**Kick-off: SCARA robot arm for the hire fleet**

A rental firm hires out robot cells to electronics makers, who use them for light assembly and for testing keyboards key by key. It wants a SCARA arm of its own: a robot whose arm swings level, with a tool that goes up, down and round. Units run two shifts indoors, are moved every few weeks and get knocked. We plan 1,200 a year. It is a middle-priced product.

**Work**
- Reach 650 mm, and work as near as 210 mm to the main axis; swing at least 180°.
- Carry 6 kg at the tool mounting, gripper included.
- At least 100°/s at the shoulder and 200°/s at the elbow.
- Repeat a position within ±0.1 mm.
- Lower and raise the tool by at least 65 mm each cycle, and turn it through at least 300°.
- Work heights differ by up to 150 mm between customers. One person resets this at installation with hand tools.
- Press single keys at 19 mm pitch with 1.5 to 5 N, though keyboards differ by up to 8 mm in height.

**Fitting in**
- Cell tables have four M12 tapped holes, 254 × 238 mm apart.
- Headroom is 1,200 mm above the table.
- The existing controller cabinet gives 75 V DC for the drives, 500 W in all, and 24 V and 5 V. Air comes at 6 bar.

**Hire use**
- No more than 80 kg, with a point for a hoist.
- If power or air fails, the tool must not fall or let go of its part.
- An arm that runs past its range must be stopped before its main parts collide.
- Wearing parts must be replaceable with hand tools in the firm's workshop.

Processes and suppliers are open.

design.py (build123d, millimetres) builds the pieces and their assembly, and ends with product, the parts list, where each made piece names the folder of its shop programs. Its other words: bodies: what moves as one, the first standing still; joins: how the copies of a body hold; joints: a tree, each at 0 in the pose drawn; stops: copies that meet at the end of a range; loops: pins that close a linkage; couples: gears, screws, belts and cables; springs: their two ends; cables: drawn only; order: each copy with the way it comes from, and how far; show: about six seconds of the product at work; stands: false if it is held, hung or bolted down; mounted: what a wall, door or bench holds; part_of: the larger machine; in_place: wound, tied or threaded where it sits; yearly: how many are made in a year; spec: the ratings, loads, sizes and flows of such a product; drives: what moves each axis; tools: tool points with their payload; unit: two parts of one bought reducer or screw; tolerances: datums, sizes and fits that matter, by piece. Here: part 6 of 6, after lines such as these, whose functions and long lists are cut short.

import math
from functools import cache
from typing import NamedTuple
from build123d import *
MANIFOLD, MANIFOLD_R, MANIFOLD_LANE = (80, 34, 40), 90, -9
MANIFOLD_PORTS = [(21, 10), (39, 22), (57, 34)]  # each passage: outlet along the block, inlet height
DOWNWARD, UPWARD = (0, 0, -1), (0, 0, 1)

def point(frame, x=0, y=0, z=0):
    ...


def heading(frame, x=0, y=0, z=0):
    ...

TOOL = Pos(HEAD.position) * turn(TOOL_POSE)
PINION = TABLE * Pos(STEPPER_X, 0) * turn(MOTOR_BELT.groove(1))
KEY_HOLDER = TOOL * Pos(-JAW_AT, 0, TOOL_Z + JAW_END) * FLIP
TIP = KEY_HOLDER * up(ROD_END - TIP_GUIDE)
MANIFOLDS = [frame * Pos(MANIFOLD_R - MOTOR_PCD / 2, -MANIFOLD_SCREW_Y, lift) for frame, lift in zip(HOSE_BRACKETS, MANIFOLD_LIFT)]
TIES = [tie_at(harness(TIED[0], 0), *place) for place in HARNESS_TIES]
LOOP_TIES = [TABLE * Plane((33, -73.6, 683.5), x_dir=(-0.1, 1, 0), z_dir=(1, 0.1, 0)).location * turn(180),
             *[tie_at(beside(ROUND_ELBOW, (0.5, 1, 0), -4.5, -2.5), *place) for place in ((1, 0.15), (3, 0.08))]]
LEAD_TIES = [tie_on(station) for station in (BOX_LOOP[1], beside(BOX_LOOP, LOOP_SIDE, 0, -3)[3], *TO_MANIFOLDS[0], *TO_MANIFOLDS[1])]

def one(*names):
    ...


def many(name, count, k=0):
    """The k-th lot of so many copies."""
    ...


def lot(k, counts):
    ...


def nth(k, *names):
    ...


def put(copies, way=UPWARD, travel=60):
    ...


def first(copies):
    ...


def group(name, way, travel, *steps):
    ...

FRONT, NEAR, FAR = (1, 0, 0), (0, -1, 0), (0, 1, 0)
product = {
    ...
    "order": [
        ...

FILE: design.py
        {"group": "roll motor", "steps": [first(one("Motor bracket")), put(many("Bracket clinch nut", 4), travel=10),
                                          put(one("Stepper", "Stepper rotor"), DOWNWARD, 30), put(many("Stepper screw", 4), DOWNWARD, 90),
                                          put(one("Pinion"), travel=30), put(one("Pinion screw"), heading(PINION, x=1), 15)]},
        {"put": ["@roll motor"], "path": [[0, 0, -15], [6, 0, 0], [0, 0, -40]]},
        put(many("Motor bracket screw", 2), DOWNWARD, 20), put(many("Limit post", 2), DOWNWARD, 15),
        *group("limit switches", DOWNWARD, 25, first(one("Limit plate")), put(many("Proximity switch", 3), DOWNWARD, 30), put(many("Switch nut", 3), DOWNWARD, 30),
               put(many("Switch nut", 3, 1), travel=30), put(many("Switch plug", 3), DOWNWARD, 20)),
        put(many("Limit plate screw", 2), DOWNWARD, 15),
        *group("lid", FRONT, 200, first(one("Cover lid")), put(one("Lid clinch nut"), FAR, 10), put(nth(1, "Lid clinch nut"), NEAR, 10)),
        put(one("Louvred cover"), FRONT, 260), put(many("Cover screw", 2), NEAR, 15), put(many("Cover screw", 2, 1), FAR, 15),

        *group("tool", DOWNWARD, 30, first(one("Tool flange")), put(one("Air O-ring"), DOWNWARD, 10), put(nth(1, "Air O-ring"), travel=30), put(one("Tool pin"), DOWNWARD, 15),
               put(one("Gripper") + many("Gripper jaw", 2), DOWNWARD, 20), put(many("Gripper screw", 4), travel=30), put(one("Rod holder"), DOWNWARD, 20),
               put(one("Key rod"), DOWNWARD, 20), put(one("Rod set screw"), heading(KEY_HOLDER, x=1), 15),
               put(one("Tip spring"), DOWNWARD, 30), put(one("Rod tip"), DOWNWARD, 40), put(one("Tip pin"), heading(TIP, y=1), 15)),
        put(one("Tool set screw"), heading(TOOL, x=1), 20), put(one("Tool clamp screw"), heading(TOOL, y=-1), 30),

        put(many("Panel spacer", 4), NEAR, 30),
        *group(
            "panel", NEAR, 40, first(one("Valve panel")), put(nth(6, "Gland") + one("Harness connector"), NEAR, 30), put(nth(6, "Gland nut"), FAR, 20), put(many("Connector screw", 4), NEAR, 50),
            *group("case", FAR, 30, first(one("Connector case")), put(nth(7, "Gland"), DOWNWARD, 20),
                   put(one("Controller connector", "Encoder connector"), (-1, 0, 0), 30), put(many("Connector screw", 12)[4:], (-1, 0, 0), 50)),
            put(many("Case screw", 4), NEAR, 30),
            *[step for k in range(2) for step in group(
                f"valve {k + 1}", NEAR, 30, first(nth(k, "Valve", "Valve coil")), put(many("Silencer", 2, k) + nth(k, "Supply elbow"), FRONT, 20),
                put(nth(k, "Valve elbow") + (one("Port plug"), nth(2, "Valve elbow"))[k], (-1, 0, 0), 20))],
            *group("dump valve", (-1, 0, 0), 30, first(one("Dump valve", "Dump valve coil")), put(one("Double elbow"), FAR, 20), put(nth(2, "Supply elbow") + nth(4, "Silencer"), NEAR, 20)),
            put(many("Valve screw", 2), NEAR, 50), put(many("Dump valve screw", 2), (-1, 0, 0), 40), put(one("Regulator"), NEAR, 30), put(many("Regulator screw", 2), NEAR, 50)),
        *group("box", NEAR, 40, first(one("Junction box")), put(many("Board standoff", 4), FAR, 15),
               *[{"put": many("Box clinch nut", 4)[k::2], "path": [[0, 6, 0], [0, 0, way * 30], [0, -30, 0]]} for k, way in enumerate((1, -1))],
               put(many("Gland", 6), DOWNWARD, 20), {"put": many("Gland nut", 6), "path": [[0, 0, 30], [0, -100, 0]]}),
        put(many("Panel screw", 4), NEAR, 110), put(one("Terminal strip", "Earth lug"), NEAR, 100), put(many("Strip screw", 2) + one("Earth screw"), NEAR, 100),
        put(one("Terminal board"), NEAR, 100), put(many("Board screw", 4), NEAR, 100),
        put(one("Box lid"), NEAR, 20), put(many("Box lid screw", 4), NEAR, 20),
        {"put": lot(0, {"Cable tie": len(TIES), "Loop tie": len(LOOP_TIES), "Lead tie": len(LEAD_TIES), "Riser tie": 1, "Stay tie": 1}), "in_place": "tied"},
    ],
    "show": [
        {"move": {"stroke": 45}, "seconds": 0.4},
        {"move": {"shoulder": 110, "elbow": -50, "roll": -60}, "seconds": 1.3},
        {"move": {"stroke": -30, "rod jaw": 5, "free jaw": 5}, "seconds": 0.4},
        {"move": {"stroke": 45, "rod jaw": 0, "free jaw": 0}, "seconds": 0.4},
        {"move": {"shoulder": -6, "elbow": 22, "roll": -16}, "seconds": 1.3},
        {"move": {"stroke": -30}, "seconds": 0.4},
        {"move": {"stroke": 45}, "seconds": 0.4},
        {"move": {"shoulder": 9, "elbow": 8, "roll": 90}, "seconds": 0.6},
        {"move": {"stroke": -30}, "seconds": 0.4},
        {"move": {"stroke": 45}, "seconds": 0.4},
        {"move": {"shoulder": 0, "elbow": 0, "roll": 0}, "seconds": 0.5},
        {"move": {"stroke": 0}, "seconds": 0.3},
    ],
    "stands": False,
    "part_of": "assembly cell",
    "mounted": one("Base") + many("Anchor bolt", 4),
    "spec": {
        "grams": 69000,
        "volts": 75, "watts": 500,
        "flows": [{"of": "air", "bar": 6, "in": point(block, 8, MANIFOLD_LANE, z), "out": point(block, x, MANIFOLD_LANE, 6.5), "bore": 2.5}
                  for block in MANIFOLDS for x, z in MANIFOLD_PORTS],
    },
}
